**Background**

Injection moulding shops use a small picker arm to pull the sprue and runner out of the open mould after each shot. We need the pneumatic sprue gripper for the end of that arm. It must be light enough for a fast arm and strong enough to free a sprue that sticks in its bush. We expect to sell 3,000 a year at a middle price: cost matters, but not above reliability.

**Goals**

- Hold a typical 6 mm sprue against a 60 N pull at 0.6 MPa.
- Grip with at least 64 N, both sides summed, at mid-length of the gripping faces, anywhere in the opening range at 0.6 MPa.
- Carry 0.5 kg.
- Open at least 20 mm at the tips.
- Open or close within 0.2 s.
- Last a million grips a year on sprues at about 80 °C. Worn gripping parts must be replaceable with hand tools.

**Constraints**

- At most 160 mm long, 50 mm wide and 30 mm thick in any position; at most 300 g.
- One air line, normally 0.6 MPa and at most 0.7 MPa, with an M5 fitting. The gripper must open when the line is vented, and still close on a 3 mm runner at 0.15 MPa.
- The arm's wrist plate takes either broad face, with four M5 screws 25 mm across by 15 mm along. Some arms hold the rear instead, with two M4 screws 24 mm apart.
- Customers add their own 4 mm round magnetic switches.
- On its wrist plate it must survive a 100 N knock across its rear end, or sideways at the middle of an open gripping face.
- The maker has general machining and assembly, and the usual outside suppliers of castings, sheet work, extrusions, mouldings, springs, heat treatment, coatings and catalogue parts.

---

**What the sprue asks of a small cylinder**

Two loads set the size: 64 N of summed grip anywhere in the range, and a 60 N pull on a 6 mm sprue. The carried weight is minor. Half a kilogram at three times gravity, to allow for the arm's swing, is 15 N.

With one air line, and jaws that must open when it is vented, I take a single-acting cylinder: air closes, a spring opens. A 16 mm bore has 201 mm², so it gives 121 N at 0.6 MPa and 141 N at 0.7. The spring must leave something at 0.15 MPa, which is only 30 N. I choose 0.8 mm wire, 12 mm outside, 45 mm free and 0.46 N/mm. It gives 10.3 N with the jaws open and 14.4 N shut. I allow 3 N for seal drag, to be measured on the first unit. At working pressure 103 N is then left at the rod with the jaws shut.

**Turning a push into a grip**

The rod could carry a rack between two toothed jaws. Inside a 50 mm width, with 5 mm of metal around each pivot, the pivots sit at most 20 mm off centre. Each jaw then gets 53 × 20 / 25 = 42 N at 25 mm from its pivot, or 85 N summed. That passes the 64 N, but it is thin for pulling sprues, and it needs cut teeth.

A toggle puts its force where sprues are. The rod pushes a cross bar, the knuckle, with a link from each end to a jaw's tail. The pivots are 14 mm apart. With the jaws shut, each tail pin lies 15.5 mm behind its pivot and 11.7 mm outside it, a 19.4 mm lever. Over 8.9 mm of stroke each jaw turns 15.3 degrees, and the links swing from 31 to 79 degrees off the rod. On a 6 mm sprue the link stands at 51 degrees and carries 53 / cos 51° = 84 N. That makes 1.62 N m per jaw, or 130 N summed at 25 mm.

Wide open the toggle is weakest: 0.958 N m per jaw, which is 77 N summed. This point settles the bore. With the same spring and drag, a 12 mm bore leaves 55 N at the rod instead of 107, and the grip falls to 39 N.

The links stop 11 degrees short of dead centre so that the spring can free them. That angle is only 0.18 mm of sideways room at the tail pins, and play in the two journals takes 0.07 mm of it, so wear there matters. How much wear would let the links lock must be worked out before release. When shut, the tails and links also reach 22.6 mm off centre, past the plates. The arm must leave that space free.

The links are bought connecting links for ANSI 35 roller chain: 9.525 mm pitch, hardened 3.58 mm pins, a cover and a spring clip. Links of my own would need the same hardened pins and more operations. The highest link load, shut at 0.7 MPa and ignoring the bumper, is 123.4 / 2 / cos 79° = 323 N. Over 6.8 mm of journal that is 13 MPa.

**Jaws that bite and jaws that hook**

Plain friction at 0.3 on 130 N gives 39 N, but the faces, tilted 7 degrees each, push the sprue out with 130 × sin 7° = 16 N. Little more than 20 N is left, so the 29 × 20 mm pads carry small pyramids at 1.4 mm pitch. I estimate 50 to 75 N between the teeth on a 6 mm sprue, for friction of 0.3 to 0.5. That isn't safely above 60 N. Each pad therefore also has a 3.6 mm half-round cross groove, 17 mm from the pivot. A sprue lying in the grooves has to climb out, and I estimate 140 N there. Thick or sticking sprues belong in the grooves.

The teeth end 0.1 mm below a plain land at the tip, so empty jaws don't blunt them. Teeth, ribbed pad, curved arm and bosses make a shape that is slow to mill. At 6,000 jaws a year I investment cast them in 42CrMo4, then face and ream the bosses, harden, hone and nickel plate. One shape serves both sides, turned over.

**A frame open at the sides**

The tails must swing out, and the toggle should drop in as a set. A one-piece milled fork would block the second. I use two flat plates on a 16 mm spacer block, with the barrel behind.

The knock sizes the plates. 100 N at the rear end, 74 mm behind the first mounting holes, is 7.4 N m. Suppose one plate takes it all across the 22 mm left between and beside those holes. At 2.5 mm thick it sees 323 MPa, close to the yield of C45; at 2 mm it would see 505 MPa. The plate screws' holes leave only 18 mm, where 6.5 N m makes 348 MPa even before the countersinks. The second plate shares the load through the block and pivot pins, but its share must be worked out before 2.5 mm stands. The plates are blanked in a die, reamed, countersunk, tapped and nickel plated. At 6,000 a year laser cutting is a near rival, but the die wins narrowly.

Each jaw turns on a shouldered, ground pin of hardened 42CrMo4, 6.96 mm in a 7 mm bore. An M4 button screw at each end clamps the plate to the shoulder and leaves the jaw 0.2 mm of end play. The shoulder bears on only 8.8 mm². At 2.5 N m the screw pulls about 3,100 N, so the plate sees 350 MPa and the torque must be controlled. The jaw's boss keeps just 1 mm of wall around the pin.

**The cylinder**

The barrel is a 32 × 20 mm extrusion in 6061-T6, so its four switch slots cost no machining. It is bored from the rear, honed and hard anodised. The thinnest pressurised wall, between cap seat and switch slot, is 1.3 mm: 0.7 × 8.5 / 1.3 = 4.6 MPa. A circlip holds the cap against 159 N.

Piston and cap are turned aluminium. The piston carries a U-cup, a PTFE guide band and a magnet ring for the switches. The 6 mm rod is turned, hardened and ground 420 stainless, and runs in a flanged bronze bush. The knuckle is milled from C45 so that both pin holes are reamed in one set-up; the block is milled aluminium.

Urethane sleeves cushion the stroke both ways. The front one touches at 8.5 mm and is squeezed 0.4 mm before the jaws meet. A 0.8 mm throat throttles the air. The user still needs a speed-control fitting set to at most 500 mm/s. There is one tube, the user's, and no cable of our own. The spring side breathes through a sintered plug.

**Putting it together**

Bush and vent go into the barrel, then the block with two M4 screws. The lower plate follows with its pivot pins. On the bench the links lie pins up; knuckle, jaws and covers drop on, and the clips lock them. This set lowers onto the pivots. Piston, rod and spring enter from the rear. With the knuckle held, a key in the piston screw drives the rod home at 1.3 N m. Cap, circlip, upper plate and label finish it. To change a jaw, I take the gripper off the arm, remove the plate over the clips and slide them off.

**How far the jaws may open**

The 77 N leaves out friction. At 0.15 for greased steel, the link pins take 0.15 × 62 × 1.79 × 5.4 = 90 N mm per jaw, since together they turn 5.4 degrees for each degree of the jaw. The pivot takes 0.15 × 78 × 3.5 = 41 N mm. That leaves 0.827 N m, or 66 N summed.

At 17 degrees the jaws would grip with 68 N before friction and only 59 N after it, 5 N short. The cap is therefore 6.2 mm thick, as 5.7 mm would let them open that far. This costs 2 mm of opening, but both bumpers keep one length.

**Check against the brief**

- 60 N pull, 6 mm sprue: about 140 N in the grooves, to be tested; missed between the teeth at friction 0.3. That stays open: the teeth must change, unless the buyer agrees to take such sprues in the grooves.
- 64 N grip: 77 N at the worst opening before pin friction, about 66 N after it; to be tested, as the margin is small.
- 0.5 kg: met with its centre near the pads; 15 N, where even smooth faces would hold 20 N on a 6 mm sprue. A runner that hangs far to one side could twist in the jaws: to be tested.
- Opening: 20.8 mm, to be measured: a sleeve 0.2 mm over length leaves 19.9 mm, a miss, and one 0.2 mm short cuts the grip to about 63 N. The sleeve needs a closer length tolerance, or a cap matched to it.
- 0.2 s each way: to be tested, above all opening through the 0.8 mm throat.
- A million grips a year on hot sprues: to be tested. Jaw change with hand tools: met.
- Size: met; at most 143 mm long, 45 mm over the links when shut, 25.4 mm over the screw heads.
- Mass: about 260 g estimated, to be weighed.
- Air: met, if the seal drag measures near 3 N; 14 N is left at the rod on a 3 mm runner at 0.15 MPa, and venting opens the jaws.
- Mounting, fitting and switches: met, if the wrist plate ends within 10 mm of the front screws; further on, the button heads stand 2.2 mm proud. The plate gives an M5 screw only three turns, and the screw may stand at most 0.4 mm inside, or it nears the link pins.
- 100 N knock: rear end not shown, with over 348 MPa by the harsh estimate; unless the second plate's share brings that down, the plates must be thicker or hardened. Then to be tested. On an open jaw it makes 2.6 N m, under the 5.6 N m of full closing, but all of it reaches the rod through one link. That bends the 3.8 mm neck of the rod's stud with at most 1.23 N m, or 228 MPa, and tightening adds about 115 MPa: met in hardened 420, which yields above 1,000 MPa.
- Middle price: not costed.

design.py (build123d, millimetres) builds the pieces and their assembly, and ends with product, the parts list, where each made piece names the folder of its shop programs. Its other words: bodies: what moves as one, the first standing still; joins: how the copies of a body hold; joints: a tree, each at 0 in the pose drawn; flexible: thin and springy; stops: copies that meet at the end of a range; loops: pins that close a linkage; springs: their two ends; order: each copy with the way it comes from, and how far; show: about six seconds of the product at work; stands: false if it is held, hung or bolted down; mounted: what a wall, door or bench holds; part_of: the larger machine; carries: the load of its use; yearly: how many are made in a year; spec: the ratings, loads, sizes and flows of such a product; drives: what moves each axis; tools: tool points with their payload.

FILE: design.py
"""Single-acting pneumatic sprue gripper, 16 mm bore: air closes two jaws through a toggle, a spring opens them."""

import math

from build123d import *


# Threads and their clearance holes
M3, M4, M5 = 3, 4, 5
PITCH = {M3: 0.5, M4: 0.7, M5: 0.8}
CLEARANCE = {M3: 3.4, M4: 4.5}
KEY = {M3: 2.5, M4: 2.5, M5: 3}
DRILL_POINT = 140
LEAD_IN = 0.3
SEAL_RAMP = 30  # degrees from the axis, where an O-ring passes

# Barrel: lengths count from its front face; its fits, like those of cap and piston, hold over the anodising
WIDTH, BARREL_HEIGHT, BARREL_LENGTH, BARREL_CORNER = 32, 20, 54, 0.6
BARREL_EDGE = 0.2  # the edges of both ends are broken in the tumbler
SLOT_PITCH, SLOT_D, SLOT_SUNK, SLOT_MOUTH, SLOT_LIP = 18, 4.2, 2.2, 3.2, 0.4  # C-slots for 4 mm round switches
BORE, BARE_STROKE = 16, 14.5  # the front bumper takes up what the toggle leaves of this stroke
BORE_FLOOR, FRONT_WALL, POCKET_D = 12.5, 4, 13
SEAT_D, SEAT_FLOOR = 17, 45.7
CHAMBER_D, CHAMBER_FLOOR = 16.6, 40.5  # the air port opens here, where the seal's lip passes clear of it
CLIP_GROOVE_D, CLIP_GROOVE_WIDTH, CLIP_MARGIN = 17.8, 1.1, 1.8  # groove to DIN 472, 17 x 1
CLIP_RAMP = 20  # degrees from the axis: the groove's unloaded flank leads the cap's O-ring into its seat (ISO 3601-2)
REAR_HOLE_PITCH, REAR_THREAD, REAR_DRILLED = 24, 6, 7.5
AIR_PORT_AT, VENT_PORT_AT = 42, 18  # M5 x 0.8 ports in the far side
PORT_THREAD, PORT_DRILLED, VENT_THROAT = 5, 6.2, 2
AIR_THROAT = 0.8  # throttles the piston both ways
TIE_PITCH, TIE_THREAD, TIE_DRILLED = 21, 10.5, 12  # screws from block to barrel
LABEL_AT, LABEL_LENGTH, LABEL_WIDTH, LABEL_CORNER, LABEL_THICKNESS = 26, 35, 9, 0.5, 0.1

# Circlip, DIN 472 17 x 1
CLIP_THICKNESS, CLIP_BACK, CLIP_TAPER = 1, 2.1, 0.4
CLIP_LUG_D, CLIP_EYE_D, CLIP_EYE_RADIUS, CLIP_EYE_ANGLE, CLIP_TURN = 3.4, 1.7, 6.7, 25, -12

# Rear cap
CAP_D, CAP_RAMP = SEAT_D - 0.08, 0.5
CAP_NOSE_D, CAP_NOSE_LENGTH = 6, 4.5  # carries the rear bumper
CAP_RING_BORE, CAP_RING_CORD = 14.5, 1.5
CAP_GROOVE_D, CAP_GROOVE_AT, CAP_GROOVE_WIDTH = 14.6, 1.6, 2

# Piston: lengths count from the face that the spring bears on
PISTON_D, PISTON_LENGTH = BORE - 0.4, 11.5
SPIGOT_D, SPIGOT_LENGTH, SOCKET_DEPTH, SOCKET_RAMP = 9.6, 8, 12, 0.4
MAGNET_D, MAGNET_BORE, MAGNET_WIDTH, MAGNET_AT = 15.5, 11.5, 2.5, 1
BAND_WALL, BAND_WIDTH, BAND_AT, BAND_PLAY = 1, 2, 4.5, 0.08  # keeps the piston's metal off the bore
RING_PLAY = 0.2  # of magnet and guide band along their grooves
RING_SPLIT = 0.8  # magnet and guide band are opened to pass over the lands
SEAL_WIDTH, SEAL_HEEL, SEAL_LIP = 2.55, 1.2, 0.6  # a U-cup with thin, greased lips
LIP_SPREAD, HEEL_RELIEF = 0.2, 0.2
SEAL_GROOVE_D, SEAL_GROOVE_AT, SEAL_GROOVE_WIDTH = 10, 7.5, 3
HEAD_RECESS_D, HEAD_RECESS_DEPTH = 6, 4
PISTON_SCREW_HEAD_D, PISTON_SCREW_LENGTH = 5.5, 8

# Rod, bush, spring, bumpers and vent
ROD_SIZE = 6
ROD_D = ROD_SIZE - 0.03
STUD_LENGTH, RELIEF_D, RELIEF_WIDTH = 8, 3.8, 2
ROD_THREAD, ROD_DRILLED = 6, 7
ROD_RING_BORE, ROD_RING_CORD = 4.5, 1  # shuts the way past the piston screw
ROD_GROOVE_AT, ROD_GROOVE_WIDTH = 8.5, 1.5  # from the rod's rear end
BUSH_D, BUSH_PRESS, BUSH_LENGTH, FLANGE_D, FLANGE_THICKNESS = 8, 0.03, 8, 12, 1
SPRING_D, SPRING_WIRE, SPRING_COILS, SPRING_FREE = 12, 0.8, 6.5, 45  # 10 N with the jaws open, 14 N shut: 0.1 MPa closes them
BUMPER_D, BUMPER_BORE, BUMPER_LENGTH = 8.5, 5.7, 6  # one on the rod, one on the cap
VENT_LENGTH, VENT_KEY, VENT_PORES = 4, 2.5, 1.5

# Spacer block and side plates: lengths count forward from the barrel
BLOCK_LENGTH, BLOCK_HEIGHT = 16, 16
BLOCK_BORE = BUSH_D + 0.1  # slips over the end of the bush
PLATE_LENGTH, PLATE_THICKNESS = 56, 2.5
NOSE_CHAMFER, HEEL_CHAMFER, PLATE_CORNER = 6, 3, 1.3
PLATE_EDGE = 0.4  # the blanking die rolls the edge of the outer face
MOUNT_AT, MOUNT_ALONG, MOUNT_ACROSS = 27.5, 15, 25  # four M5 holes for the robot's wrist; its screws may stand 0.4 inside the plate
PLATE_SCREW_AT, PLATE_SCREW_PITCH, PLATE_SCREW_LENGTH = 11.3, 19.5, 8
PLATE_HEAD_D, PLATE_SINK_D, PLATE_HOLE_D, BLOCK_SINK_D = 10, 10.5, 7, 5.8  # for DIN 7991 M5
TIE_LENGTH, TIE_SINK_D = 25, 9  # for ISO 10642 M4
PIVOT_AT, PIVOT_PITCH = 49.5, 14
PIVOT_HOLE, PIN_PLAY = 7, 0.04  # the pin's shoulders bear on the plates outside the lead-ins of their holes
PILOT_HOLE, PILOT_PLAY, PILOT_LENGTH = 5.5, 0.04, 2.2  # the pivot pin's ends in the plates
PIVOT_THREAD = 8
BUTTON_D, BUTTON_HEIGHT, BUTTON_LENGTH = 7.6, 2.2, 6  # ISO 7380 M4
BUTTON_RIM, BUTTON_DOME, BUTTON_CROWN_D = 0.3, 4.5, 3.2

# Jaw: lengths count from its pivot, with the jaws shut
JAW_OPEN = 15.3  # at 17, pin friction would leave too little grip
PAD_TIP, PAD_HEEL, PAD_HEIGHT, PAD_THICKNESS = 38.5, 9.5, 20, 4.5
TIP_RADIUS, HEEL_RADIUS, CAST_EDGE = 3.5, 1.5, 0.5
RIB_WIDTH, RIB_HEIGHT = 7.5, 1.5
TIP_LAND, TOOTH_PITCH, TOOTH_BASE, TOOTH_HEIGHT = 3, 1.4, 1.3, 0.6
TOOTH_SUNK = 0.1  # empty jaws meet on their lands, never on the points of their teeth
TOOTH_ROWS, TEETH_AHEAD, TEETH_BEHIND = 14, 12, 3
NOTCH_D = 3.6  # half-round groove across the teeth
ARM_THICKNESS, ARM_RUNS_OUT, ARM_SWEEP, ARM_STEP = 5, 17.5, 80, 0.1
ARM_INSIDE = 5
BOSS_D, BOSS_BLEND = 9, 1
END_PLAY = 0.2  # of the jaw between the plates, and of tail and knuckle in their link
TAIL_BACK, TAIL_OUT, TAIL_D = 15.5, 11.7, 7

# Toggle: on each side a connecting link of ANSI 35 roller chain, with its cover plate and spring clip
LINK_PITCH, LINK_EYE_D, LINK_WAIST, LINK_THICKNESS, LINK_GAP = 9.525, 7.8, 5.7, 1.25, 7.6
PIN_D, PIN_LENGTH, PIN_RIVETED, COVER_HOLE = 3.58, 13.2, 0.8, 3.62
PIN_GROOVE_D, PIN_GROOVE_WIDTH = 2.8, 0.7
LINK_CLIP_WIDTH, LINK_CLIP_THICKNESS, LINK_CLIP_WINDOW, LINK_CLIP_MOUTH = 5.8, 0.6, 3.8, 2.2
JOURNAL_HOLE = 3.65  # runs on the ANSI 35 pin
KNUCKLE_PITCH = 18.7  # the links stop 11 degrees short of dead centre

# Ratings
WORKING_MPA, HIGHEST_MPA, PISTON_SPEED = 0.6, 0.7, 300
SEAL_DRAG, WIRE_SHEAR_MODULUS = 3, 81500
GRIP_AT, GRIP_NEWTONS = 25, 64  # the least grip, both jaws summed, at that distance from the pivots
SPRUE_D, PAYLOAD_KG, PULL_NEWTONS, KNOCK_NEWTONS = 6, 0.5, 60, 100
# At working pressure that sprue is held with 140 N in the cross grooves, and with 50 to 75 N between the teeth at GRIP_AT
# (friction 0.3 to 0.5): a thick or sticking sprue is taken in the grooves.

# Sizes that follow from these
BOSS_HEIGHT = BLOCK_HEIGHT - END_PLAY
HEAD_HEIGHT = BLOCK_HEIGHT + 2 * PLATE_THICKNESS
AXIS_Z = BUTTON_HEIGHT + HEAD_HEIGHT / 2
PIVOT_D, PILOT_D, PIVOT_LENGTH = PIVOT_HOLE - PIN_PLAY, PILOT_HOLE - PILOT_PLAY, BLOCK_HEIGHT + 2 * PILOT_LENGTH
TAIL_HEIGHT, LINK_OUTSIDE = LINK_GAP - END_PLAY, LINK_GAP / 2 + LINK_THICKNESS
PAD_FACE = PIVOT_PITCH / 2
PAD_BACK = PAD_FACE - PAD_THICKNESS
TOOTH_ROOT = PAD_FACE - TOOTH_SUNK - TOOTH_HEIGHT
NOTCH_AT = PAD_TIP - TIP_LAND - TEETH_AHEAD * TOOTH_PITCH - NOTCH_D / 2
TAIL = (TAIL_BACK, -TAIL_OUT)
RAMP_RUN = 1 / math.tan(math.radians(SEAL_RAMP))
CLIP_RAMP_LENGTH = (CLIP_GROOVE_D - SEAT_D) / 2 / math.tan(math.radians(CLIP_RAMP))
SPRING_AT = FRONT_WALL + FLANGE_THICKNESS
SPIGOT_AT = SPRING_AT + BARE_STROKE
PISTON_AT = SPIGOT_AT + SPIGOT_LENGTH
CROWN_AT = PISTON_AT + PISTON_LENGTH
BAND_D = BORE - BAND_PLAY
BAND_GROOVE_D = BAND_D - 2 * BAND_WALL
PISTON_GROOVES = {"magnet": (MAGNET_BORE, MAGNET_AT, MAGNET_WIDTH + RING_PLAY),
                  "guide band": (BAND_GROOVE_D, BAND_AT, BAND_WIDTH + RING_PLAY),
                  "seal": (SEAL_GROOVE_D, SEAL_GROOVE_AT, SEAL_GROOVE_WIDTH)}
SPRING_FITTED = PISTON_AT - SPRING_AT
CAP_AT = BARREL_LENGTH - CLIP_MARGIN - CLIP_THICKNESS
CAP_THICKNESS = CAP_AT - CROWN_AT - BUMPER_LENGTH
CAP_LENGTH = CAP_THICKNESS + CAP_NOSE_LENGTH
SIDES = (-1, 1)
PIVOTS = [(-PIVOT_AT, side * PIVOT_PITCH / 2) for side in SIDES]
PLATE_SCREWS = [(-PLATE_SCREW_AT, side * PLATE_SCREW_PITCH / 2) for side in SIDES]
MOUNT_HOLES = [(-MOUNT_AT + end * MOUNT_ALONG / 2, side * MOUNT_ACROSS / 2) for end in SIDES for side in SIDES]
STANDING = (Align.CENTER, Align.CENTER, Align.MIN)
HANGING = (Align.CENTER, Align.CENTER, Align.MAX)


def toggle(opening):
    """The knuckle's x, and the links' angle to the rod, with each jaw open by so many degrees."""
    tail = Vector(PIVOTS[0]) + Vector(TAIL).rotate(Axis.Z, opening)
    lean = math.asin((-tail.Y - KNUCKLE_PITCH / 2) / LINK_PITCH)
    return tail.X + LINK_PITCH * math.cos(lean), math.degrees(lean)


KNUCKLE_X, LINK_OPEN = toggle(JAW_OPEN)
KNUCKLE_SHUT_X, LINK_SHUT = toggle(0)
STROKE = KNUCKLE_X - KNUCKLE_SHUT_X  # the front bumper is squeezed over the last 0.4, before the jaws meet
SPRUE_STROKE = KNUCKLE_X - toggle(math.degrees(math.atan(SPRUE_D / 2 / GRIP_AT)))[0]
SHOULDER_X = KNUCKLE_X + TAIL_D / 2
ROD_LENGTH = SPIGOT_AT + SOCKET_DEPTH - SHOULDER_X
ROD_RING_X = SHOULDER_X + ROD_LENGTH - ROD_GROOVE_AT - ROD_GROOVE_WIDTH / 2


def ring(outer, inner):
    """A flat ring, as a sketch."""
    with BuildSketch() as sketch:
        Circle(outer / 2)
        Circle(inner / 2, mode=Mode.SUBTRACT)
    return sketch.sketch


def rims(builder, diameter, *heights):
    """The round edges of that diameter at those heights."""
    return [edge for edge in builder.edges().filter_by(GeomType.CIRCLE)
            if math.isclose(2 * edge.radius, diameter, abs_tol=1e-4)
            and any(math.isclose(edge.arc_center.Z, z, abs_tol=1e-4) for z in heights)]


def tapped_hole(size, thread, drilled):
    """A blind tapped hole from z = 0 downward: lead-in, thread, tap drill and its point."""
    major, core = size / 2, (size - PITCH[size]) / 2
    point = core / math.tan(math.radians(DRILL_POINT / 2))
    with BuildPart() as hole:
        with BuildSketch(Plane.XZ):
            Polygon((0, 0), (0, -drilled - point), (core, -drilled), (core, -thread), (major, -thread),
                    (major, -LEAD_IN / 2), (major + LEAD_IN / 2, 0), align=None)
        revolve(axis=Axis.Z)
    return hole.part


def key_socket(across, top):
    """The hexagon for a key, as a sketch at that height."""
    with BuildSketch(Plane.XY.offset(top)) as sketch:
        RegularPolygon(across / 2, 6, major_radius=False)
    return sketch.sketch


def barrel_section():
    """The extrusion: a flat bar with two switch slots in each broad face."""
    with BuildSketch() as section:
        RectangleRounded(WIDTH, BARREL_HEIGHT, BARREL_CORNER)
        with GridLocations(SLOT_PITCH, BARREL_HEIGHT - 2 * SLOT_SUNK, 2, 2):
            Circle(SLOT_D / 2, mode=Mode.SUBTRACT)
        with GridLocations(SLOT_PITCH, BARREL_HEIGHT, 2, 2):
            Rectangle(SLOT_MOUTH, 2 * SLOT_SUNK, mode=Mode.SUBTRACT)
        lips = [v for v in section.vertices() if math.isclose(abs(abs(v.X) - SLOT_PITCH / 2), SLOT_MOUTH / 2, abs_tol=1e-4)]
        fillet(lips, SLOT_LIP)
    return section.sketch


def make_barrel():
    """Axis along z, front face at z = 0, ports toward +x."""
    groove_top = BARREL_LENGTH - CLIP_MARGIN
    groove_floor = groove_top - CLIP_GROOVE_WIDTH
    with BuildPart() as barrel:
        extrude(barrel_section(), BARREL_LENGTH)
        chamfer(barrel.edges().filter_by(Plane.XY), BARREL_EDGE)
        # Bush seat, spring pocket, bore, port chamber, cap seat and circlip groove, with a ramp at each step that a seal passes
        with BuildSketch(Plane.XZ):
            Polygon((0, 0), (BUSH_D / 2, 0), (BUSH_D / 2, FRONT_WALL - LEAD_IN), (BUSH_D / 2 + LEAD_IN, FRONT_WALL),
                    (POCKET_D / 2, FRONT_WALL), (POCKET_D / 2, BORE_FLOOR), (BORE / 2, BORE_FLOOR),
                    (BORE / 2, CHAMBER_FLOOR - RAMP_RUN * (CHAMBER_D - BORE) / 2), (CHAMBER_D / 2, CHAMBER_FLOOR),
                    (CHAMBER_D / 2, SEAT_FLOOR - RAMP_RUN * (SEAT_D - CHAMBER_D) / 2), (SEAT_D / 2, SEAT_FLOOR),
                    (SEAT_D / 2, groove_floor - CLIP_RAMP_LENGTH), (CLIP_GROOVE_D / 2, groove_floor),
                    (CLIP_GROOVE_D / 2, groove_top), (SEAT_D / 2, groove_top),
                    (SEAT_D / 2, BARREL_LENGTH - RAMP_RUN * LEAD_IN), (SEAT_D / 2 + LEAD_IN, BARREL_LENGTH),
                    (0, BARREL_LENGTH), align=None)
        revolve(axis=Axis.Z, mode=Mode.SUBTRACT)
        rear_hole, tie_hole = tapped_hole(M4, REAR_THREAD, REAR_DRILLED), tapped_hole(M4, TIE_THREAD, TIE_DRILLED)
        port = tapped_hole(M5, PORT_THREAD, PORT_DRILLED)
        with Locations((0, 0, BARREL_LENGTH)), GridLocations(REAR_HOLE_PITCH, 0, 2, 1):
            add(rear_hole, mode=Mode.SUBTRACT)
        with GridLocations(TIE_PITCH, 0, 2, 1):
            add(tie_hole, rotation=(180, 0, 0), mode=Mode.SUBTRACT)
        for at, throat in ((AIR_PORT_AT, AIR_THROAT), (VENT_PORT_AT, VENT_THROAT)):
            with Locations(Plane.YZ.offset(WIDTH / 2)), Locations((0, at)):
                add(port, mode=Mode.SUBTRACT)
                Hole(throat / 2, WIDTH / 2)
    return barrel.part


def make_rear_cap():
    """Outer face at z = 0, nose toward +z."""
    with BuildPart() as cap:
        with BuildSketch(Plane.XZ):
            Polygon((0, 0), (CAP_D / 2, 0), (CAP_D / 2, CAP_THICKNESS - RAMP_RUN * CAP_RAMP), (CAP_D / 2 - CAP_RAMP, CAP_THICKNESS),
                    (CAP_NOSE_D / 2, CAP_THICKNESS), (CAP_NOSE_D / 2, CAP_LENGTH), (0, CAP_LENGTH), align=None)
        revolve(axis=Axis.Z)
        chamfer(rims(cap, CAP_D, 0) + rims(cap, CAP_NOSE_D, CAP_LENGTH), LEAD_IN)
        extrude(Plane.XY.offset(CAP_GROOVE_AT) * ring(SEAT_D, CAP_GROOVE_D), CAP_GROOVE_WIDTH, mode=Mode.SUBTRACT)
    return cap.part


def make_piston():
    """Spring seat at z = 0, spigot toward -z."""
    with BuildPart() as piston:
        Cylinder(PISTON_D / 2, PISTON_LENGTH, align=STANDING)
        Cylinder(SPIGOT_D / 2, SPIGOT_LENGTH, align=HANGING)
        for diameter, at, width in PISTON_GROOVES.values():
            extrude(Plane.XY.offset(at) * ring(BORE, diameter), width, mode=Mode.SUBTRACT)
        with Locations((0, 0, PISTON_LENGTH)):
            CounterBoreHole(CLEARANCE[M3] / 2, HEAD_RECESS_D / 2, HEAD_RECESS_DEPTH)
        with Locations((0, 0, -SPIGOT_LENGTH)):
            Cylinder(ROD_SIZE / 2, SOCKET_DEPTH, align=STANDING, mode=Mode.SUBTRACT)
            Cone(ROD_SIZE / 2 + SOCKET_RAMP, ROD_SIZE / 2, RAMP_RUN * SOCKET_RAMP, align=STANDING, mode=Mode.SUBTRACT)
        chamfer(rims(piston, PISTON_D, 0, PISTON_LENGTH) + rims(piston, SPIGOT_D, -SPIGOT_LENGTH), LEAD_IN)
    return piston.part


def make_rod():
    """Shoulder at z = 0, M5 stud toward -z. A key in the piston screw drives it home in the knuckle."""
    with BuildPart() as rod:
        Cylinder(ROD_D / 2, ROD_LENGTH, align=STANDING)
        Cylinder(M5 / 2, STUD_LENGTH, align=HANGING)
        chamfer(rims(rod, ROD_D, ROD_LENGTH), LEAD_IN)
        chamfer(rims(rod, M5, -STUD_LENGTH), (M5 - RELIEF_D) / 2)
        extrude(ring(M5, RELIEF_D), -RELIEF_WIDTH, mode=Mode.SUBTRACT)
        extrude(Plane.XY.offset(ROD_LENGTH - ROD_GROOVE_AT) * ring(ROD_SIZE, ROD_RING_BORE), -ROD_GROOVE_WIDTH, mode=Mode.SUBTRACT)
        screw_hole = tapped_hole(M3, ROD_THREAD, ROD_DRILLED)
        with Locations((0, 0, ROD_LENGTH)):
            add(screw_hole, mode=Mode.SUBTRACT)
    return rod.part


def make_return_spring():
    with BuildPart() as spring:
        extrude(ring(SPRING_D, SPRING_D - 2 * SPRING_WIRE), SPRING_FITTED)
    return spring.part


def make_spacer_block():
    """The face on the barrel at x = 0; the bush centres it."""
    front = Plane((-BLOCK_LENGTH, 0, 0), x_dir=(0, 1, 0), z_dir=(-1, 0, 0))
    with BuildPart() as block:
        Box(BLOCK_LENGTH, WIDTH, BLOCK_HEIGHT, align=(Align.MAX, Align.CENTER, Align.CENTER))
        with Locations(Plane.YZ, front):
            CounterSinkHole(BLOCK_BORE / 2, BLOCK_BORE / 2 + LEAD_IN, counter_sink_angle=90)
        with Locations(front), GridLocations(TIE_PITCH, 0, 2, 1):
            CounterSinkHole(CLEARANCE[M4] / 2, TIE_SINK_D / 2, counter_sink_angle=90)
        for side in SIDES:
            with Locations(Plane((0, 0, side * BLOCK_HEIGHT / 2), x_dir=(1, 0, 0), z_dir=(0, 0, side))), Locations(*PLATE_SCREWS):
                CounterSinkHole(M5 / 2, BLOCK_SINK_D / 2, counter_sink_angle=90)
    return block.part


def plate_outline():
    with BuildSketch() as outline:
        Rectangle(PLATE_LENGTH, WIDTH, align=(Align.MAX, Align.CENTER))
        chamfer(outline.vertices().group_by(Axis.X)[0], NOSE_CHAMFER)
        chamfer(outline.vertices().group_by(Axis.X)[-1], HEEL_CHAMFER)
        fillet(outline.vertices(), PLATE_CORNER)
    return outline.sketch


def make_side_plate():
    """Inner face at z = 0, rear edge at x = 0."""
    with BuildPart() as plate:
        extrude(plate_outline(), PLATE_THICKNESS)
        fillet(plate.edges().group_by(Axis.Z)[-1], PLATE_EDGE)
        with Locations((0, 0, PLATE_THICKNESS)):
            with Locations(*MOUNT_HOLES):
                CounterSinkHole(M5 / 2, (M5 + LEAD_IN) / 2, counter_sink_angle=90)
            with Locations(*PLATE_SCREWS):
                CounterSinkHole(PLATE_HOLE_D / 2, PLATE_SINK_D / 2, counter_sink_angle=90)
            with Locations(*PIVOTS):
                Hole(PILOT_HOLE / 2)
        chamfer(rims(plate, PILOT_HOLE, 0), LEAD_IN)
    return plate.part


def jaw_pad():
    """The smooth pad and the rib on its back."""
    with BuildPart() as pad:
        with BuildSketch(Plane.XZ.offset(-PAD_FACE)) as face:
            with Locations((-PAD_HEEL, 0)):
                Rectangle(PAD_TIP - PAD_HEEL, PAD_HEIGHT, align=(Align.MAX, Align.CENTER))
            fillet(face.vertices().group_by(Axis.X)[0], TIP_RADIUS)
            fillet(face.vertices().group_by(Axis.X)[-1], HEEL_RADIUS)
        extrude(amount=PAD_THICKNESS)
        with Locations((-PAD_HEEL, PAD_BACK, 0)):
            Box(PAD_TIP - PAD_HEEL, RIB_HEIGHT, RIB_WIDTH, align=(Align.MAX, Align.MAX, Align.CENTER))
        fillet(pad.edges(), CAST_EDGE)
    return pad.part


def jaw_arm():
    """The web that sweeps from the rib past the pivot to the tail."""
    across = Vector(TAIL).normalized().rotate(Axis.Z, 90) * (TAIL_D / 2 - ARM_STEP)
    run_out = (-ARM_RUNS_OUT, PAD_BACK - RIB_HEIGHT + ARM_STEP)
    with BuildPart() as arm:
        with BuildSketch() as web:
            with BuildLine():
                RadiusArc(run_out, Vector(TAIL) - across, ARM_SWEEP)
                Polyline(Vector(TAIL) - across, Vector(TAIL) + across, (ARM_INSIDE / 3, ARM_INSIDE), (-ARM_RUNS_OUT, ARM_INSIDE), run_out)
            make_face()
            fillet(web.vertices().group_by(Axis.Y)[-1].sort_by(Axis.X)[-1], ARM_INSIDE)
        extrude(amount=ARM_THICKNESS / 2, both=True)
        fillet(arm.edges().filter_by(Plane.XY), CAST_EDGE)
    return arm.part


def jaw_lever(stock=0.0):
    """The jaw without teeth and holes, with that much stock on the ends of its bosses."""
    pad, arm = jaw_pad(), jaw_arm()
    flats = [side * ARM_THICKNESS / 2 for side in SIDES]
    with BuildPart() as lever:
        add([pad, arm])
        Cylinder(BOSS_D / 2, BOSS_HEIGHT + 2 * stock)
        with Locations(TAIL):
            Cylinder(TAIL_D / 2, TAIL_HEIGHT + 2 * stock)
        fillet(rims(lever, BOSS_D, *flats) + rims(lever, TAIL_D, *flats), BOSS_BLEND)
        # The field of teeth is sunk behind a plain land at the tip
        with Locations((TIP_LAND - PAD_TIP, TOOTH_ROOT, 0)):
            Box(PAD_TIP, PAD_FACE - TOOTH_ROOT, PAD_HEIGHT, align=(Align.MIN, Align.MIN, Align.CENTER), mode=Mode.SUBTRACT)
        with Locations((-NOTCH_AT, PAD_FACE)):
            Hole(NOTCH_D / 2)
    return lever.part


def jaw_teeth():
    """A square grid of pyramids on each side of the cross groove."""
    with BuildPart() as tooth:
        Wedge(TOOTH_BASE, TOOTH_HEIGHT, TOOTH_BASE, TOOTH_HEIGHT, TOOTH_HEIGHT, TOOTH_BASE - TOOTH_HEIGHT, TOOTH_BASE - TOOTH_HEIGHT,
              align=(Align.CENTER, Align.MIN, Align.CENTER))
    columns = [-NOTCH_AT + way * (NOTCH_D / 2 + (k + 0.5) * TOOTH_PITCH)
               for way, count in ((-1, TEETH_AHEAD), (1, TEETH_BEHIND)) for k in range(count)]
    rows = [(k - (TOOTH_ROWS - 1) / 2) * TOOTH_PITCH for k in range(TOOTH_ROWS)]
    return [Pos(x, TOOTH_ROOT, z) * tooth.part.solid() for x in columns for z in rows]


def make_jaw():
    """Pivot on the z axis, tip toward -x, teeth toward +y. Turned over, it is the other jaw."""
    lever, teeth = jaw_lever(), jaw_teeth()
    with BuildPart() as jaw:
        add(lever)
        Hole(PIVOT_HOLE / 2)
        with Locations(TAIL):
            Hole(JOURNAL_HOLE / 2)
        chamfer(rims(jaw, PIVOT_HOLE, -BOSS_HEIGHT / 2, BOSS_HEIGHT / 2)
                + rims(jaw, JOURNAL_HOLE, -TAIL_HEIGHT / 2, TAIL_HEIGHT / 2), LEAD_IN)
        add(teeth)
    return jaw.part


def make_knuckle():
    """A cross bar along y, tapped for the rod along x."""
    with BuildPart() as knuckle:
        with BuildSketch():
            SlotCenterToCenter(KNUCKLE_PITCH, TAIL_D, rotation=90)
        extrude(amount=TAIL_HEIGHT / 2, both=True)
        with GridLocations(0, KNUCKLE_PITCH, 1, 2):
            Hole(JOURNAL_HOLE / 2)
        chamfer(rims(knuckle, JOURNAL_HOLE, -TAIL_HEIGHT / 2, TAIL_HEIGHT / 2), LEAD_IN)
        with Locations(Plane.YZ.offset(TAIL_D / 2)):
            CounterSinkHole(M5 / 2, (M5 + LEAD_IN) / 2, counter_sink_angle=90)
    return knuckle.part


def make_pivot_pin():
    """An M4 screw in each end clamps a plate to a shoulder, so that the jaw between them keeps its end play."""
    ends = [end * PIVOT_LENGTH / 2 for end in SIDES]
    with BuildPart() as pin:
        Cylinder(PIVOT_D / 2, BLOCK_HEIGHT)
        Cylinder(PILOT_D / 2, PIVOT_LENGTH)
        Hole((M4 - PITCH[M4]) / 2)
        with Locations(*[(0, 0, end * (PIVOT_LENGTH - PIVOT_THREAD) / 2) for end in SIDES]):
            Cylinder(M4 / 2, PIVOT_THREAD, mode=Mode.SUBTRACT)
        chamfer(rims(pin, PILOT_D, *ends), LEAD_IN)
        chamfer(rims(pin, M4, *ends), LEAD_IN / 2)
    return pin.part


def make_label():
    with BuildPart() as label:
        with BuildSketch():
            RectangleRounded(LABEL_LENGTH, LABEL_WIDTH, LABEL_CORNER)
        extrude(amount=LABEL_THICKNESS)
    return label.part


# Bought parts


def link_outline():
    """A chain plate: two eyes and a waist."""
    eye, half, waist = LINK_EYE_D / 2, LINK_PITCH / 2, LINK_WAIST / 2
    hollow = (half**2 + waist**2 - eye**2) / (2 * (eye - waist))
    blend = Vector(half, 0) + Vector(-half, waist + hollow).normalized() * eye
    with BuildSketch() as outline:
        Rectangle(2 * blend.X, 2 * blend.Y)
        with GridLocations(0, 2 * (waist + hollow), 1, 2):
            Circle(hollow, mode=Mode.SUBTRACT)
        with GridLocations(LINK_PITCH, 0, 2, 1):
            Circle(eye)
    return outline.sketch


def make_link():
    """The plate with its two hardened pins riveted in; z = 0 lies midway between it and the cover."""
    foot = -LINK_OUTSIDE - PIN_RIVETED
    with BuildPart() as link:
        extrude(Plane.XY.offset(-LINK_OUTSIDE) * link_outline(), LINK_THICKNESS)
        with Locations((0, 0, foot)), GridLocations(LINK_PITCH, 0, 2, 1):
            Cylinder(PIN_D / 2, PIN_LENGTH, align=STANDING)
        chamfer(rims(link, PIN_D, foot, foot + PIN_LENGTH), LEAD_IN)
        with BuildSketch(Plane.XY.offset(LINK_OUTSIDE)), GridLocations(LINK_PITCH, 0, 2, 1):
            Circle(LINK_EYE_D / 2)
            Circle(PIN_GROOVE_D / 2, mode=Mode.SUBTRACT)
        extrude(amount=PIN_GROOVE_WIDTH, mode=Mode.SUBTRACT)
    return link.part


def make_link_cover():
    with BuildPart() as cover:
        extrude(link_outline(), LINK_THICKNESS)
        with GridLocations(LINK_PITCH, 0, 2, 1):
            Hole(COVER_HOLE / 2)
        chamfer(rims(cover, COVER_HOLE, 0), LEAD_IN)
    return cover.part


def make_link_clip():
    """Its window drops over one pin; pushed toward +x, its legs snap round the other."""
    with BuildPart() as clip:
        with BuildSketch():
            SlotCenterToCenter(LINK_PITCH, LINK_CLIP_WIDTH)
            Circle(LINK_CLIP_WINDOW / 2, mode=Mode.SUBTRACT)
            with Locations((-LINK_PITCH / 4, 0)):
                SlotCenterToCenter(LINK_PITCH / 2, PIN_GROOVE_D, mode=Mode.SUBTRACT)
            with Locations((LINK_PITCH / 2, 0)):
                Rectangle(LINK_PITCH, LINK_CLIP_MOUTH, mode=Mode.SUBTRACT)
                Circle(PIN_GROOVE_D / 2, mode=Mode.SUBTRACT)
            with Locations(((LINK_PITCH + LINK_CLIP_WIDTH) / 2, 0)):
                Rectangle(PIN_GROOVE_D, PIN_GROOVE_D, rotation=45, mode=Mode.SUBTRACT)
        extrude(amount=LINK_CLIP_THICKNESS)
    return clip.part


def make_circlip():
    """As it sits in its groove, with the gap toward -y."""
    eyes = [Vector(0, -CLIP_EYE_RADIUS).rotate(Axis.Z, side * CLIP_EYE_ANGLE) for side in SIDES]
    with BuildPart() as clip:
        with BuildSketch():
            Circle(CLIP_GROOVE_D / 2)
            with Locations((0, -CLIP_TAPER)):
                Circle(CLIP_GROOVE_D / 2 - CLIP_BACK + CLIP_TAPER, mode=Mode.SUBTRACT)
            Polygon((0, 0), *[2 * eye for eye in eyes], align=None, mode=Mode.SUBTRACT)
            with Locations(*eyes):
                Circle(CLIP_LUG_D / 2)
                Circle(CLIP_EYE_D / 2, mode=Mode.SUBTRACT)
        extrude(amount=CLIP_THICKNESS)
    return clip.part


def make_o_ring(bore, cord):
    with BuildPart() as o_ring:
        Torus((bore + cord) / 2, cord / 2)
    return o_ring.part


def make_piston_seal():
    """Heel at z = 0; the lips open toward the air, and press on bore and groove."""
    inner, outer = SEAL_GROOVE_D / 2 - LIP_SPREAD, BORE / 2 + LIP_SPREAD
    heel_in, heel_out = SEAL_GROOVE_D / 2 + HEEL_RELIEF, BORE / 2 - HEEL_RELIEF
    with BuildPart() as seal:
        with BuildSketch(Plane.XZ):
            Polygon((heel_in, 0), (heel_out, 0), (heel_out, SEAL_HEEL), (outer, SEAL_WIDTH), (outer - SEAL_LIP, SEAL_WIDTH),
                    (heel_out - SEAL_LIP, SEAL_HEEL), (heel_in + SEAL_LIP, SEAL_HEEL), (inner + SEAL_LIP, SEAL_WIDTH),
                    (inner, SEAL_WIDTH), (heel_in, SEAL_HEEL), align=None)
        revolve(axis=Axis.Z)
    return seal.part


def make_split_ring(outer, inner, width):
    with BuildPart() as split_ring:
        extrude(ring(outer, inner), width)
        Box(RING_SPLIT, outer, width, align=(Align.CENTER, Align.MIN, Align.MIN), mode=Mode.SUBTRACT)
    return split_ring.part


def make_bumper():
    with BuildPart() as bumper:
        extrude(ring(BUMPER_D, BUMPER_BORE), BUMPER_LENGTH)
    return bumper.part


def make_rod_bush():
    """The flange stands on z = 0."""
    with BuildPart() as bush:
        extrude(ring(FLANGE_D, ROD_SIZE), FLANGE_THICKNESS)
        extrude(ring(BUSH_D + BUSH_PRESS, ROD_SIZE), FLANGE_THICKNESS - BUSH_LENGTH)
        chamfer(rims(bush, BUSH_D + BUSH_PRESS, FLANGE_THICKNESS - BUSH_LENGTH) + rims(bush, ROD_SIZE, FLANGE_THICKNESS), LEAD_IN)
    return bush.part


def make_vent_plug():
    with BuildPart() as plug:
        Cylinder(M5 / 2, VENT_LENGTH, align=HANGING)
        chamfer(rims(plug, M5, 0, -VENT_LENGTH), LEAD_IN)
        extrude(key_socket(VENT_KEY, 0), -VENT_LENGTH / 2, mode=Mode.SUBTRACT)
        Hole(VENT_PORES / 2)
    return plug.part


def make_countersunk_screw(size, length, head, rim, key):
    """The top of the head at z = 0."""
    cone_end = rim + (head - size) / 2
    with BuildPart() as screw:
        Cylinder(size / 2, length, align=HANGING)
        chamfer(rims(screw, size, -length), size / 10)
        with Locations((0, 0, -cone_end)):
            Cone(size / 2, head / 2, cone_end - rim, align=STANDING)
        if rim:
            Cylinder(head / 2, rim, align=HANGING)
        extrude(key_socket(key, 0), -0.7 * key, mode=Mode.SUBTRACT)
    return screw.part


def make_button_screw():
    with BuildPart() as screw:
        with BuildSketch(Plane.XZ):
            with BuildLine():
                side = Polyline((BUTTON_CROWN_D / 2, BUTTON_HEIGHT), (0, BUTTON_HEIGHT), (0, -BUTTON_LENGTH), (M4 / 2, -BUTTON_LENGTH),
                                (M4 / 2, 0), (BUTTON_D / 2, 0), (BUTTON_D / 2, BUTTON_RIM))
                RadiusArc(side @ 0, side @ 1, BUTTON_DOME)
            make_face()
        revolve(axis=Axis.Z)
        chamfer(rims(screw, M4, -BUTTON_LENGTH), M4 / 10)
        extrude(key_socket(KEY[M4], BUTTON_HEIGHT), -0.7 * KEY[M4], mode=Mode.SUBTRACT)
    return screw.part


def make_piston_screw():
    with BuildPart() as screw:
        Cylinder(PISTON_SCREW_HEAD_D / 2, M3, align=STANDING)
        Cylinder(M3 / 2, PISTON_SCREW_LENGTH, align=HANGING)
        chamfer(rims(screw, M3, -PISTON_SCREW_LENGTH) + rims(screw, PISTON_SCREW_HEAD_D, M3), M3 / 10)
        extrude(key_socket(KEY[M3], M3), -0.7 * KEY[M3], mode=Mode.SUBTRACT)
    return screw.part

# Ways that a piece's z axis points in the product
UP, DOWN, REARWARD, FORWARD, FAR = (0, 0, 0), (180, 0, 0), (90, 90, 0), (90, -90, 0), (-90, 0, 0)
FACES = ((-1, DOWN), (1, UP))

# The toggle and the grip with the jaws open, near side first
KNUCKLE_PINS = [(KNUCKLE_X, side * KNUCKLE_PITCH / 2, AXIS_Z) for side in SIDES]
TAIL_PINS = [tuple(Vector(pin) + Vector(-LINK_PITCH, 0).rotate(Axis.Z, -side * LINK_OPEN)) for side, pin in zip(SIDES, KNUCKLE_PINS)]
LINK_PLACES = [Location((Vector(pin) + Vector(tail)) / 2, (0, 0, -side * LINK_OPEN)) for side, pin, tail in zip(SIDES, KNUCKLE_PINS, TAIL_PINS)]
CLIP_SLIDES = [list(Vector(-LINK_PITCH / 2, 0).rotate(Axis.Z, -side * LINK_OPEN)) for side in SIDES]
GRIP_POINT = Vector(*PIVOTS[0], AXIS_Z) + Vector(-GRIP_AT, PAD_FACE).rotate(Axis.Z, JAW_OPEN)

if __name__ == "__main__":
    plate, jaw, pivot_pin, bumper = make_side_plate(), make_jaw(), make_pivot_pin(), make_bumper()
    link, link_cover, link_clip = make_link(), make_link_cover(), make_link_clip()
    plate_screw = make_countersunk_screw(M5, PLATE_SCREW_LENGTH, PLATE_HEAD_D, (PLATE_SINK_D - PLATE_HEAD_D) / 2, KEY[M5])
    block_screw = make_countersunk_screw(M4, TIE_LENGTH, TIE_SINK_D, 0, KEY[M4])
    button_screw = make_button_screw()
    assembly = Compound(children=[
        Location((0, 0, AXIS_Z), REARWARD) * make_barrel(),  # Barrel-1
        Location((FRONT_WALL, 0, AXIS_Z), REARWARD) * make_rod_bush(),  # Rod bush-1
        Location((VENT_PORT_AT, WIDTH / 2, AXIS_Z), FAR) * make_vent_plug(),  # Vent plug-1
        Location((CAP_AT, 0, AXIS_Z), FORWARD) * make_rear_cap(),  # Rear cap-1
        Location((CAP_AT - CAP_GROOVE_AT - CAP_GROOVE_WIDTH / 2, 0, AXIS_Z), FORWARD) * make_o_ring(CAP_RING_BORE, CAP_RING_CORD),  # Cap O-ring-1
        Location((CAP_AT, 0, AXIS_Z), (90, 90, CLIP_TURN)) * make_circlip(),  # Circlip-1
        Location((LABEL_AT, 0, AXIS_Z + BARREL_HEIGHT / 2)) * make_label(),  # Label-1
        Location((PISTON_AT, 0, AXIS_Z), REARWARD) * make_piston(),  # Piston-1
        Location((PISTON_AT + MAGNET_AT + RING_PLAY / 2, 0, AXIS_Z), REARWARD) * make_split_ring(MAGNET_D, MAGNET_BORE, MAGNET_WIDTH),  # Magnet ring-1
        Location((PISTON_AT + BAND_AT + RING_PLAY / 2, 0, AXIS_Z), REARWARD) * make_split_ring(BAND_D, BAND_GROOVE_D, BAND_WIDTH),  # Guide band-1
        Location((PISTON_AT + SEAL_GROOVE_AT, 0, AXIS_Z), REARWARD) * make_piston_seal(),  # Piston seal-1
        Location((CROWN_AT - HEAD_RECESS_DEPTH, 0, AXIS_Z), REARWARD) * make_piston_screw(),  # Piston screw-1
        Location((SHOULDER_X, 0, AXIS_Z), REARWARD) * make_rod(),  # Rod-1
        Location((ROD_RING_X, 0, AXIS_Z), REARWARD) * make_o_ring(ROD_RING_BORE, ROD_RING_CORD),  # Rod O-ring-1
        *[Location((x, 0, AXIS_Z), REARWARD) * bumper for x in (SPIGOT_AT - BUMPER_LENGTH, CROWN_AT)],  # Bumper
        Location((SPRING_AT, 0, AXIS_Z), REARWARD) * make_return_spring(),  # Return spring-1
        Location((KNUCKLE_X, 0, AXIS_Z)) * make_knuckle(),  # Knuckle-1
        Location((0, 0, AXIS_Z)) * make_spacer_block(),  # Spacer block-1
        *[Location((-BLOCK_LENGTH, side * TIE_PITCH / 2, AXIS_Z), FORWARD) * block_screw for side in SIDES],  # Block screw
        *[Location((0, 0, AXIS_Z + face * BLOCK_HEIGHT / 2), way) * plate for face, way in FACES],  # Side plate
        *[Location((x, y, AXIS_Z + face * HEAD_HEIGHT / 2), way) * plate_screw for face, way in FACES for x, y in PLATE_SCREWS],  # Plate screw
        Location((*PIVOTS[0], AXIS_Z), (0, 0, JAW_OPEN)) * jaw,  # Jaw-1
        Location((*PIVOTS[1], AXIS_Z), (180, 0, JAW_OPEN)) * jaw,  # Jaw-2
        *[Location((x, y, AXIS_Z)) * pivot_pin for x, y in PIVOTS],  # Pivot pin
        *[Location((x, y, AXIS_Z + face * HEAD_HEIGHT / 2), way) * button_screw for face, way in FACES for x, y in PIVOTS],  # Pivot screw
        *[place * link for place in LINK_PLACES],  # Link
        *[place * Location((0, 0, LINK_GAP / 2)) * link_cover for place in LINK_PLACES],  # Link cover
        *[place * Location((0, 0, LINK_OUTSIDE)) * link_clip for place in LINK_PLACES],  # Link clip
    ])

# The drive is rated by what is left at the rod after spring and seal, with the spring at its shortest
PISTON_AREA = math.pi * BORE**2 / 4
SPRING_RATE = WIRE_SHEAR_MODULUS * SPRING_WIRE**4 / (8 * (SPRING_D - SPRING_WIRE) ** 3 * SPRING_COILS)
LOST_NEWTONS = SPRING_RATE * (SPRING_FREE - SPRING_FITTED + STROKE) + SEAL_DRAG
RATED_NEWTONS, PEAK_NEWTONS = (math.floor(mpa * PISTON_AREA - LOST_NEWTONS) for mpa in (WORKING_MPA, HIGHEST_MPA))

# Air: one line from the robot's 3/2 valve to the rear M5 port; venting it opens the jaws.
# The speed-control fitting (500 mm/s at most), tube and magnetic switch are the user's: the gripper has no electrics of its own.
# All screws, the rod's stud and the vent plug are set with medium thread locker; bore, seals and pins are greased.
product = {
    "name": "Pneumatic sprue gripper, 16 mm bore, single acting",
    "yearly": 3000,
    "pieces": {
        "Barrel": {"folder": "barrel", "material": "aluminium 6061-T6", "finish": "anodised aluminium"},
        "Rear cap": {"folder": "rear_cap", "material": "aluminium 6061-T6", "finish": "anodised aluminium"},
        "Piston": {"folder": "piston", "material": "aluminium 6061-T6", "finish": "anodised aluminium"},
        "Rod": {"folder": "rod", "material": "stainless steel 420", "finish": "stainless steel",
                "threads": [{"male": True, "d": M5, "pitch": PITCH[M5], "from": [0, 0, -RELIEF_WIDTH], "to": [0, 0, -STUD_LENGTH]},
                            {"male": False, "d": M3, "pitch": PITCH[M3], "from": [0, 0, ROD_LENGTH], "to": [0, 0, ROD_LENGTH - ROD_THREAD]}]},
        "Return spring": {"folder": "return_spring", "material": "spring steel", "finish": "steel"},
        "Spacer block": {"folder": "spacer_block", "material": "aluminium 6061-T6", "finish": "anodised aluminium"},
        "Side plate": {"folder": "side_plate", "material": "steel C45", "finish": "nickel"},
        "Jaw": {"folder": "jaw", "material": "alloy steel 42CrMo4", "finish": "#85847b nickel"},
        "Knuckle": {"folder": "knuckle", "material": "steel C45", "finish": "nickel",
                    "threads": [{"male": False, "d": M5, "pitch": PITCH[M5], "from": [TAIL_D / 2, 0, 0], "to": [-TAIL_D / 2, 0, 0]}]},
        "Pivot pin": {"folder": "pivot_pin", "material": "alloy steel 42CrMo4", "finish": "steel"},
        "Label": {"folder": "label", "material": "PET", "finish": "#bccbd8 plastic"},
        "Link": {"bought": "ANSI 35 connecting link: plate with hardened pins", "material": "case-hardening steel 16MnCr5", "finish": "nickel"},
        "Link cover": {"bought": "ANSI 35 connecting link: cover plate", "material": "steel C45", "finish": "nickel"},
        "Link clip": {"bought": "ANSI 35 connecting link: spring clip", "material": "spring steel", "finish": "nickel", "flexible": True},
        "Circlip": {"bought": "internal circlip DIN 472 17 x 1", "material": "spring steel", "finish": "blackened steel", "flexible": True},
        "Cap O-ring": {"bought": f"ORING {CAP_RING_BORE}x{CAP_RING_CORD}", "material": "rubber NBR"},
        "Piston seal": {"bought": f"pneumatic piston U-cup lip seal {BORE} x {SEAL_GROOVE_D} x {SEAL_WIDTH}", "material": "rubber NBR", "finish": "black rubber"},
        "Rod O-ring": {"bought": f"ORING {ROD_RING_BORE}x{ROD_RING_CORD}", "material": "rubber NBR"},
        "Guide band": {"bought": f"split PTFE piston guide band {BORE} x {BORE - 2 * BAND_WALL} x {BAND_WIDTH}", "material": "PTFE",
                       "finish": "brown plastic", "flexible": True},
        "Magnet ring": {"bought": f"split rubber-bonded ferrite piston magnet {MAGNET_D} x {MAGNET_BORE} x {MAGNET_WIDTH}",
                        "material": "rubber NBR", "finish": "#3d3430 rubber", "grams": 0.75},  # nitrile filled with ferrite
        "Bumper": {"bought": f"urethane rod bumper {BUMPER_D} x {BUMPER_BORE} x {BUMPER_LENGTH}", "material": "TPU", "finish": "#d9b35c rubber"},
        "Rod bush": {"bought": f"flanged plain bush ISO 3547 {ROD_SIZE} x {BUSH_D} x {BUSH_LENGTH}",
                     "material": "sintered bronze", "finish": "bronze"},  # sintered bronze and PTFE on a steel back
        "Vent plug": {"bought": "sintered bronze breather plug M5", "material": "sintered bronze", "finish": "bronze",
                      "threads": [{"male": True, "d": M5, "pitch": PITCH[M5], "from": [0, 0, 0], "to": [0, 0, -VENT_LENGTH]}]},
        "Plate screw": {"bought": f"countersunk socket screw DIN 7991 M5x{PLATE_SCREW_LENGTH}", "material": "bolt steel 23MnB4", "finish": "nickel",
                        "threads": [{"male": True, "d": M5, "pitch": PITCH[M5], "from": [0, 0, (M5 - PLATE_SINK_D) / 2], "to": [0, 0, -PLATE_SCREW_LENGTH]}]},
        "Block screw": {"bought": f"ISO10642 M4x{TIE_LENGTH}"},
        "Pivot screw": {"bought": f"ISO7380 M4x{BUTTON_LENGTH}", "finish": "nickel"},
        "Piston screw": {"bought": f"ISO4762 M3x{PISTON_SCREW_LENGTH}"},
    },
    "bodies": {
        "frame": ["Barrel-1"],
        "piston": ["Piston-1", "Magnet ring-1", "Guide band-1", "Piston seal-1", "Piston screw-1",
                   "Rod-1", "Rod O-ring-1", "Bumper-1", "Knuckle-1"],
        "near jaw": ["Jaw-1"],
        "far jaw": ["Jaw-2"],
        "near links": ["Link-1", "Link cover-1", "Link clip-1"],
        "far links": ["Link-2", "Link cover-2", "Link clip-2"],
    },
    "joins": [
        ["Rod bush-1", "Barrel-1", "press"],
        ["Circlip-1", "Barrel-1", "snap"],
        ["Label-1", "Barrel-1", "glue"],
        ["Guide band-1", "Piston-1", "snap"],
        ["Bumper-1", "Rod-1", "press"],  # each bumper grips by its own stretch
        ["Bumper-2", "Rear cap-1", "press"],
        ["Link clip-1", "Link-1", "snap"],
        ["Link clip-2", "Link-2", "snap"],
    ],
    "joints": [
        {"name": "stroke", "type": "slide", "on": "frame", "moves": "piston", "at": [0, 0, AXIS_Z], "axis": [-1, 0, 0], "range": [0, STROKE]},
        {"name": "near pivot", "type": "hinge", "on": "frame", "moves": "near jaw", "at": [*PIVOTS[0], AXIS_Z], "axis": [0, 0, -1], "range": [0, JAW_OPEN]},
        {"name": "far pivot", "type": "hinge", "on": "frame", "moves": "far jaw", "at": [*PIVOTS[1], AXIS_Z], "axis": [0, 0, 1], "range": [0, JAW_OPEN]},
        {"name": "near toggle", "type": "hinge", "on": "piston", "moves": "near links", "at": list(KNUCKLE_PINS[0]), "axis": [0, 0, 1], "range": [0, LINK_SHUT - LINK_OPEN]},
        {"name": "far toggle", "type": "hinge", "on": "piston", "moves": "far links", "at": list(KNUCKLE_PINS[1]), "axis": [0, 0, -1], "range": [0, LINK_SHUT - LINK_OPEN]},
    ],
    "loops": [
        {"between": ["near links", "near jaw"], "at": list(TAIL_PINS[0]), "axis": [0, 0, 1]},
        {"between": ["far links", "far jaw"], "at": list(TAIL_PINS[1]), "axis": [0, 0, 1]},
    ],
    "stops": [
        {"joint": "stroke", "at": 0, "between": ["Piston-1", "Bumper-2"]},
        {"joint": "stroke", "at": STROKE, "between": ["Bumper-1", "Rod bush-1"]},
        {"joint": "stroke", "at": STROKE, "between": ["Jaw-1", "Jaw-2"]},
    ],
    "springs": [{"copy": "Return spring-1", "from": ["frame", [SPRING_AT, 0, AXIS_Z]], "to": ["piston", [PISTON_AT, 0, AXIS_Z]]}],
    "drives": [{"joint": "stroke", "by": ["Barrel-1", "Piston-1"], "rated": RATED_NEWTONS,
                "peak": PEAK_NEWTONS, "speed": PISTON_SPEED, "brake": False}],
    "tools": [{"on": "Jaw-1", "at": list(GRIP_POINT), "payload_kg": PAYLOAD_KG}],
    "order": [
        {"put": ["Barrel-1"]},
        {"put": ["Rod bush-1"], "from": [1, 0, 0], "travel": 60},
        {"put": ["Vent plug-1"], "from": [0, 1, 0], "travel": 10},
        {"put": ["Spacer block-1"], "from": [-1, 0, 0], "travel": 10},
        {"put": ["Block screw-1", "Block screw-2"], "from": [-1, 0, 0], "travel": 30},
        {"group": "lower plate", "steps": [
            {"put": ["Side plate-1"]},
            {"put": ["Pivot pin-1", "Pivot pin-2"], "from": [0, 0, 1], "travel": 8},
            {"put": ["Pivot screw-1", "Pivot screw-2"], "from": [0, 0, -1], "travel": 12},
        ]},
        {"put": ["@lower plate"], "from": [0, 0, -1], "travel": 25},
        {"put": ["Plate screw-1", "Plate screw-2"], "from": [0, 0, -1], "travel": 12},
        # The links lie pins up in a nest on the bench; the rest drops on from above, and the clips make it one
        {"group": "toggle", "steps": [
            {"put": ["Link-1", "Link-2"]},
            {"put": ["Knuckle-1"], "from": [0, 0, 1], "travel": 15},
            {"put": ["Jaw-1", "Jaw-2"], "from": [0, 0, 1], "travel": 20},
            {"put": ["Link cover-1", "Link cover-2"], "from": [0, 0, 1], "travel": 10},
            {"put": ["Link clip-1"], "path": [CLIP_SLIDES[0], [0, 0, 10]]},
            {"put": ["Link clip-2"], "path": [CLIP_SLIDES[1], [0, 0, 10]]},
        ]},
        {"put": ["@toggle"], "from": [0, 0, 1], "travel": 25},
        {"group": "rod set", "steps": [{"put": ["Rod-1"]}, {"put": ["Rod O-ring-1"], "from": [1, 0, 0], "travel": 14}]},
        {"group": "piston set", "steps": [
            {"put": ["Piston-1"]},
            {"put": ["Magnet ring-1"], "from": [-1, 0, 0], "travel": 16},
            {"put": ["Guide band-1"], "from": [1, 0, 0], "travel": 10},
            {"put": ["Piston seal-1"], "from": [1, 0, 0], "travel": 10},
            {"put": ["@rod set"], "from": [-1, 0, 0], "travel": 18},
            {"put": ["Piston screw-1"], "from": [1, 0, 0], "travel": 24},
            {"put": ["Bumper-1"], "from": [-1, 0, 0], "travel": 56},
            {"put": ["Return spring-1"], "from": [-1, 0, 0], "travel": 64},
        ]},
        # One hand holds the knuckle until the cap is in; a straight key in the piston screw tightens both ends of the rod to 1.3 N m
        {"put": ["@piston set"], "from": [1, 0, 0], "travel": 88},
        {"group": "cap set", "steps": [
            {"put": ["Rear cap-1"]},
            {"put": ["Cap O-ring-1"], "from": [-1, 0, 0], "travel": 12},
            {"put": ["Bumper-2"], "from": [-1, 0, 0], "travel": 8},
        ]},
        {"put": ["@cap set"], "from": [1, 0, 0], "travel": 18},
        {"put": ["Circlip-1"], "from": [1, 0, 0], "travel": 8},
        {"put": ["Side plate-2"], "from": [0, 0, 1], "travel": 10},
        {"put": ["Plate screw-3", "Plate screw-4"], "from": [0, 0, 1], "travel": 12},
        {"put": ["Pivot screw-3", "Pivot screw-4"], "from": [0, 0, 1], "travel": 12},
        {"put": ["Label-1"], "from": [0, 0, 1], "travel": 8},
    ],
    "show": [
        {"move": {"stroke": SPRUE_STROKE}, "seconds": 1},
        {"move": {"stroke": SPRUE_STROKE}, "seconds": 1},
        {"move": {"stroke": 0}, "seconds": 1},
        {"move": {"stroke": STROKE}, "seconds": 1.5},
        {"move": {"stroke": 0}, "seconds": 1.5},
    ],
    "stands": False,
    "mounted": ["Side plate-1"],
    "part_of": "sprue picker on an injection moulding machine",
    "carries": [{"on": ["Jaw-1", "Jaw-2"], "newtons": PULL_NEWTONS, "way": [-1, 0, 0]}],  # pulling the sprue out of its bush
    "spec": {
        "size": [141, None, None],
        "grams": 260,
        "mates": [["Barrel-1", "M5"], ["Barrel-1", "M4"], ["Side plate-1", "M5"]],
        # The moments of both jaws stand summed on the near pivot
        "work": [{"drive": "stroke", "by": "fluid", "out": "near pivot", "travel": JAW_OPEN, "newtons": GRIP_NEWTONS * GRIP_AT,
                  "rated": RATED_NEWTONS}],
        "loads": [{"in": "Barrel-1", "bar": 10 * HIGHEST_MPA}, {"joint": "stroke", "newtons": HIGHEST_MPA * PISTON_AREA},
                  {"on": "Barrel-1", "newtons": KNOCK_NEWTONS, "way": [0, 0, -1], "at": [SEAT_FLOOR, 0, AXIS_Z + BARREL_HEIGHT / 2]},
                  {"on": "Jaw-1", "newtons": KNOCK_NEWTONS, "way": [0, -1, 0], "at": list(GRIP_POINT)}],
        # The air's way ends behind the piston, and it leaves by the same port
        "flows": [{"of": "air", "bar": 10 * HIGHEST_MPA, "in": [AIR_PORT_AT, WIDTH / 2 - 1, AXIS_Z],
                   "out": [AIR_PORT_AT, -(BORE + BUMPER_D) / 4, AXIS_Z], "bore": AIR_THROAT}],
    },
}
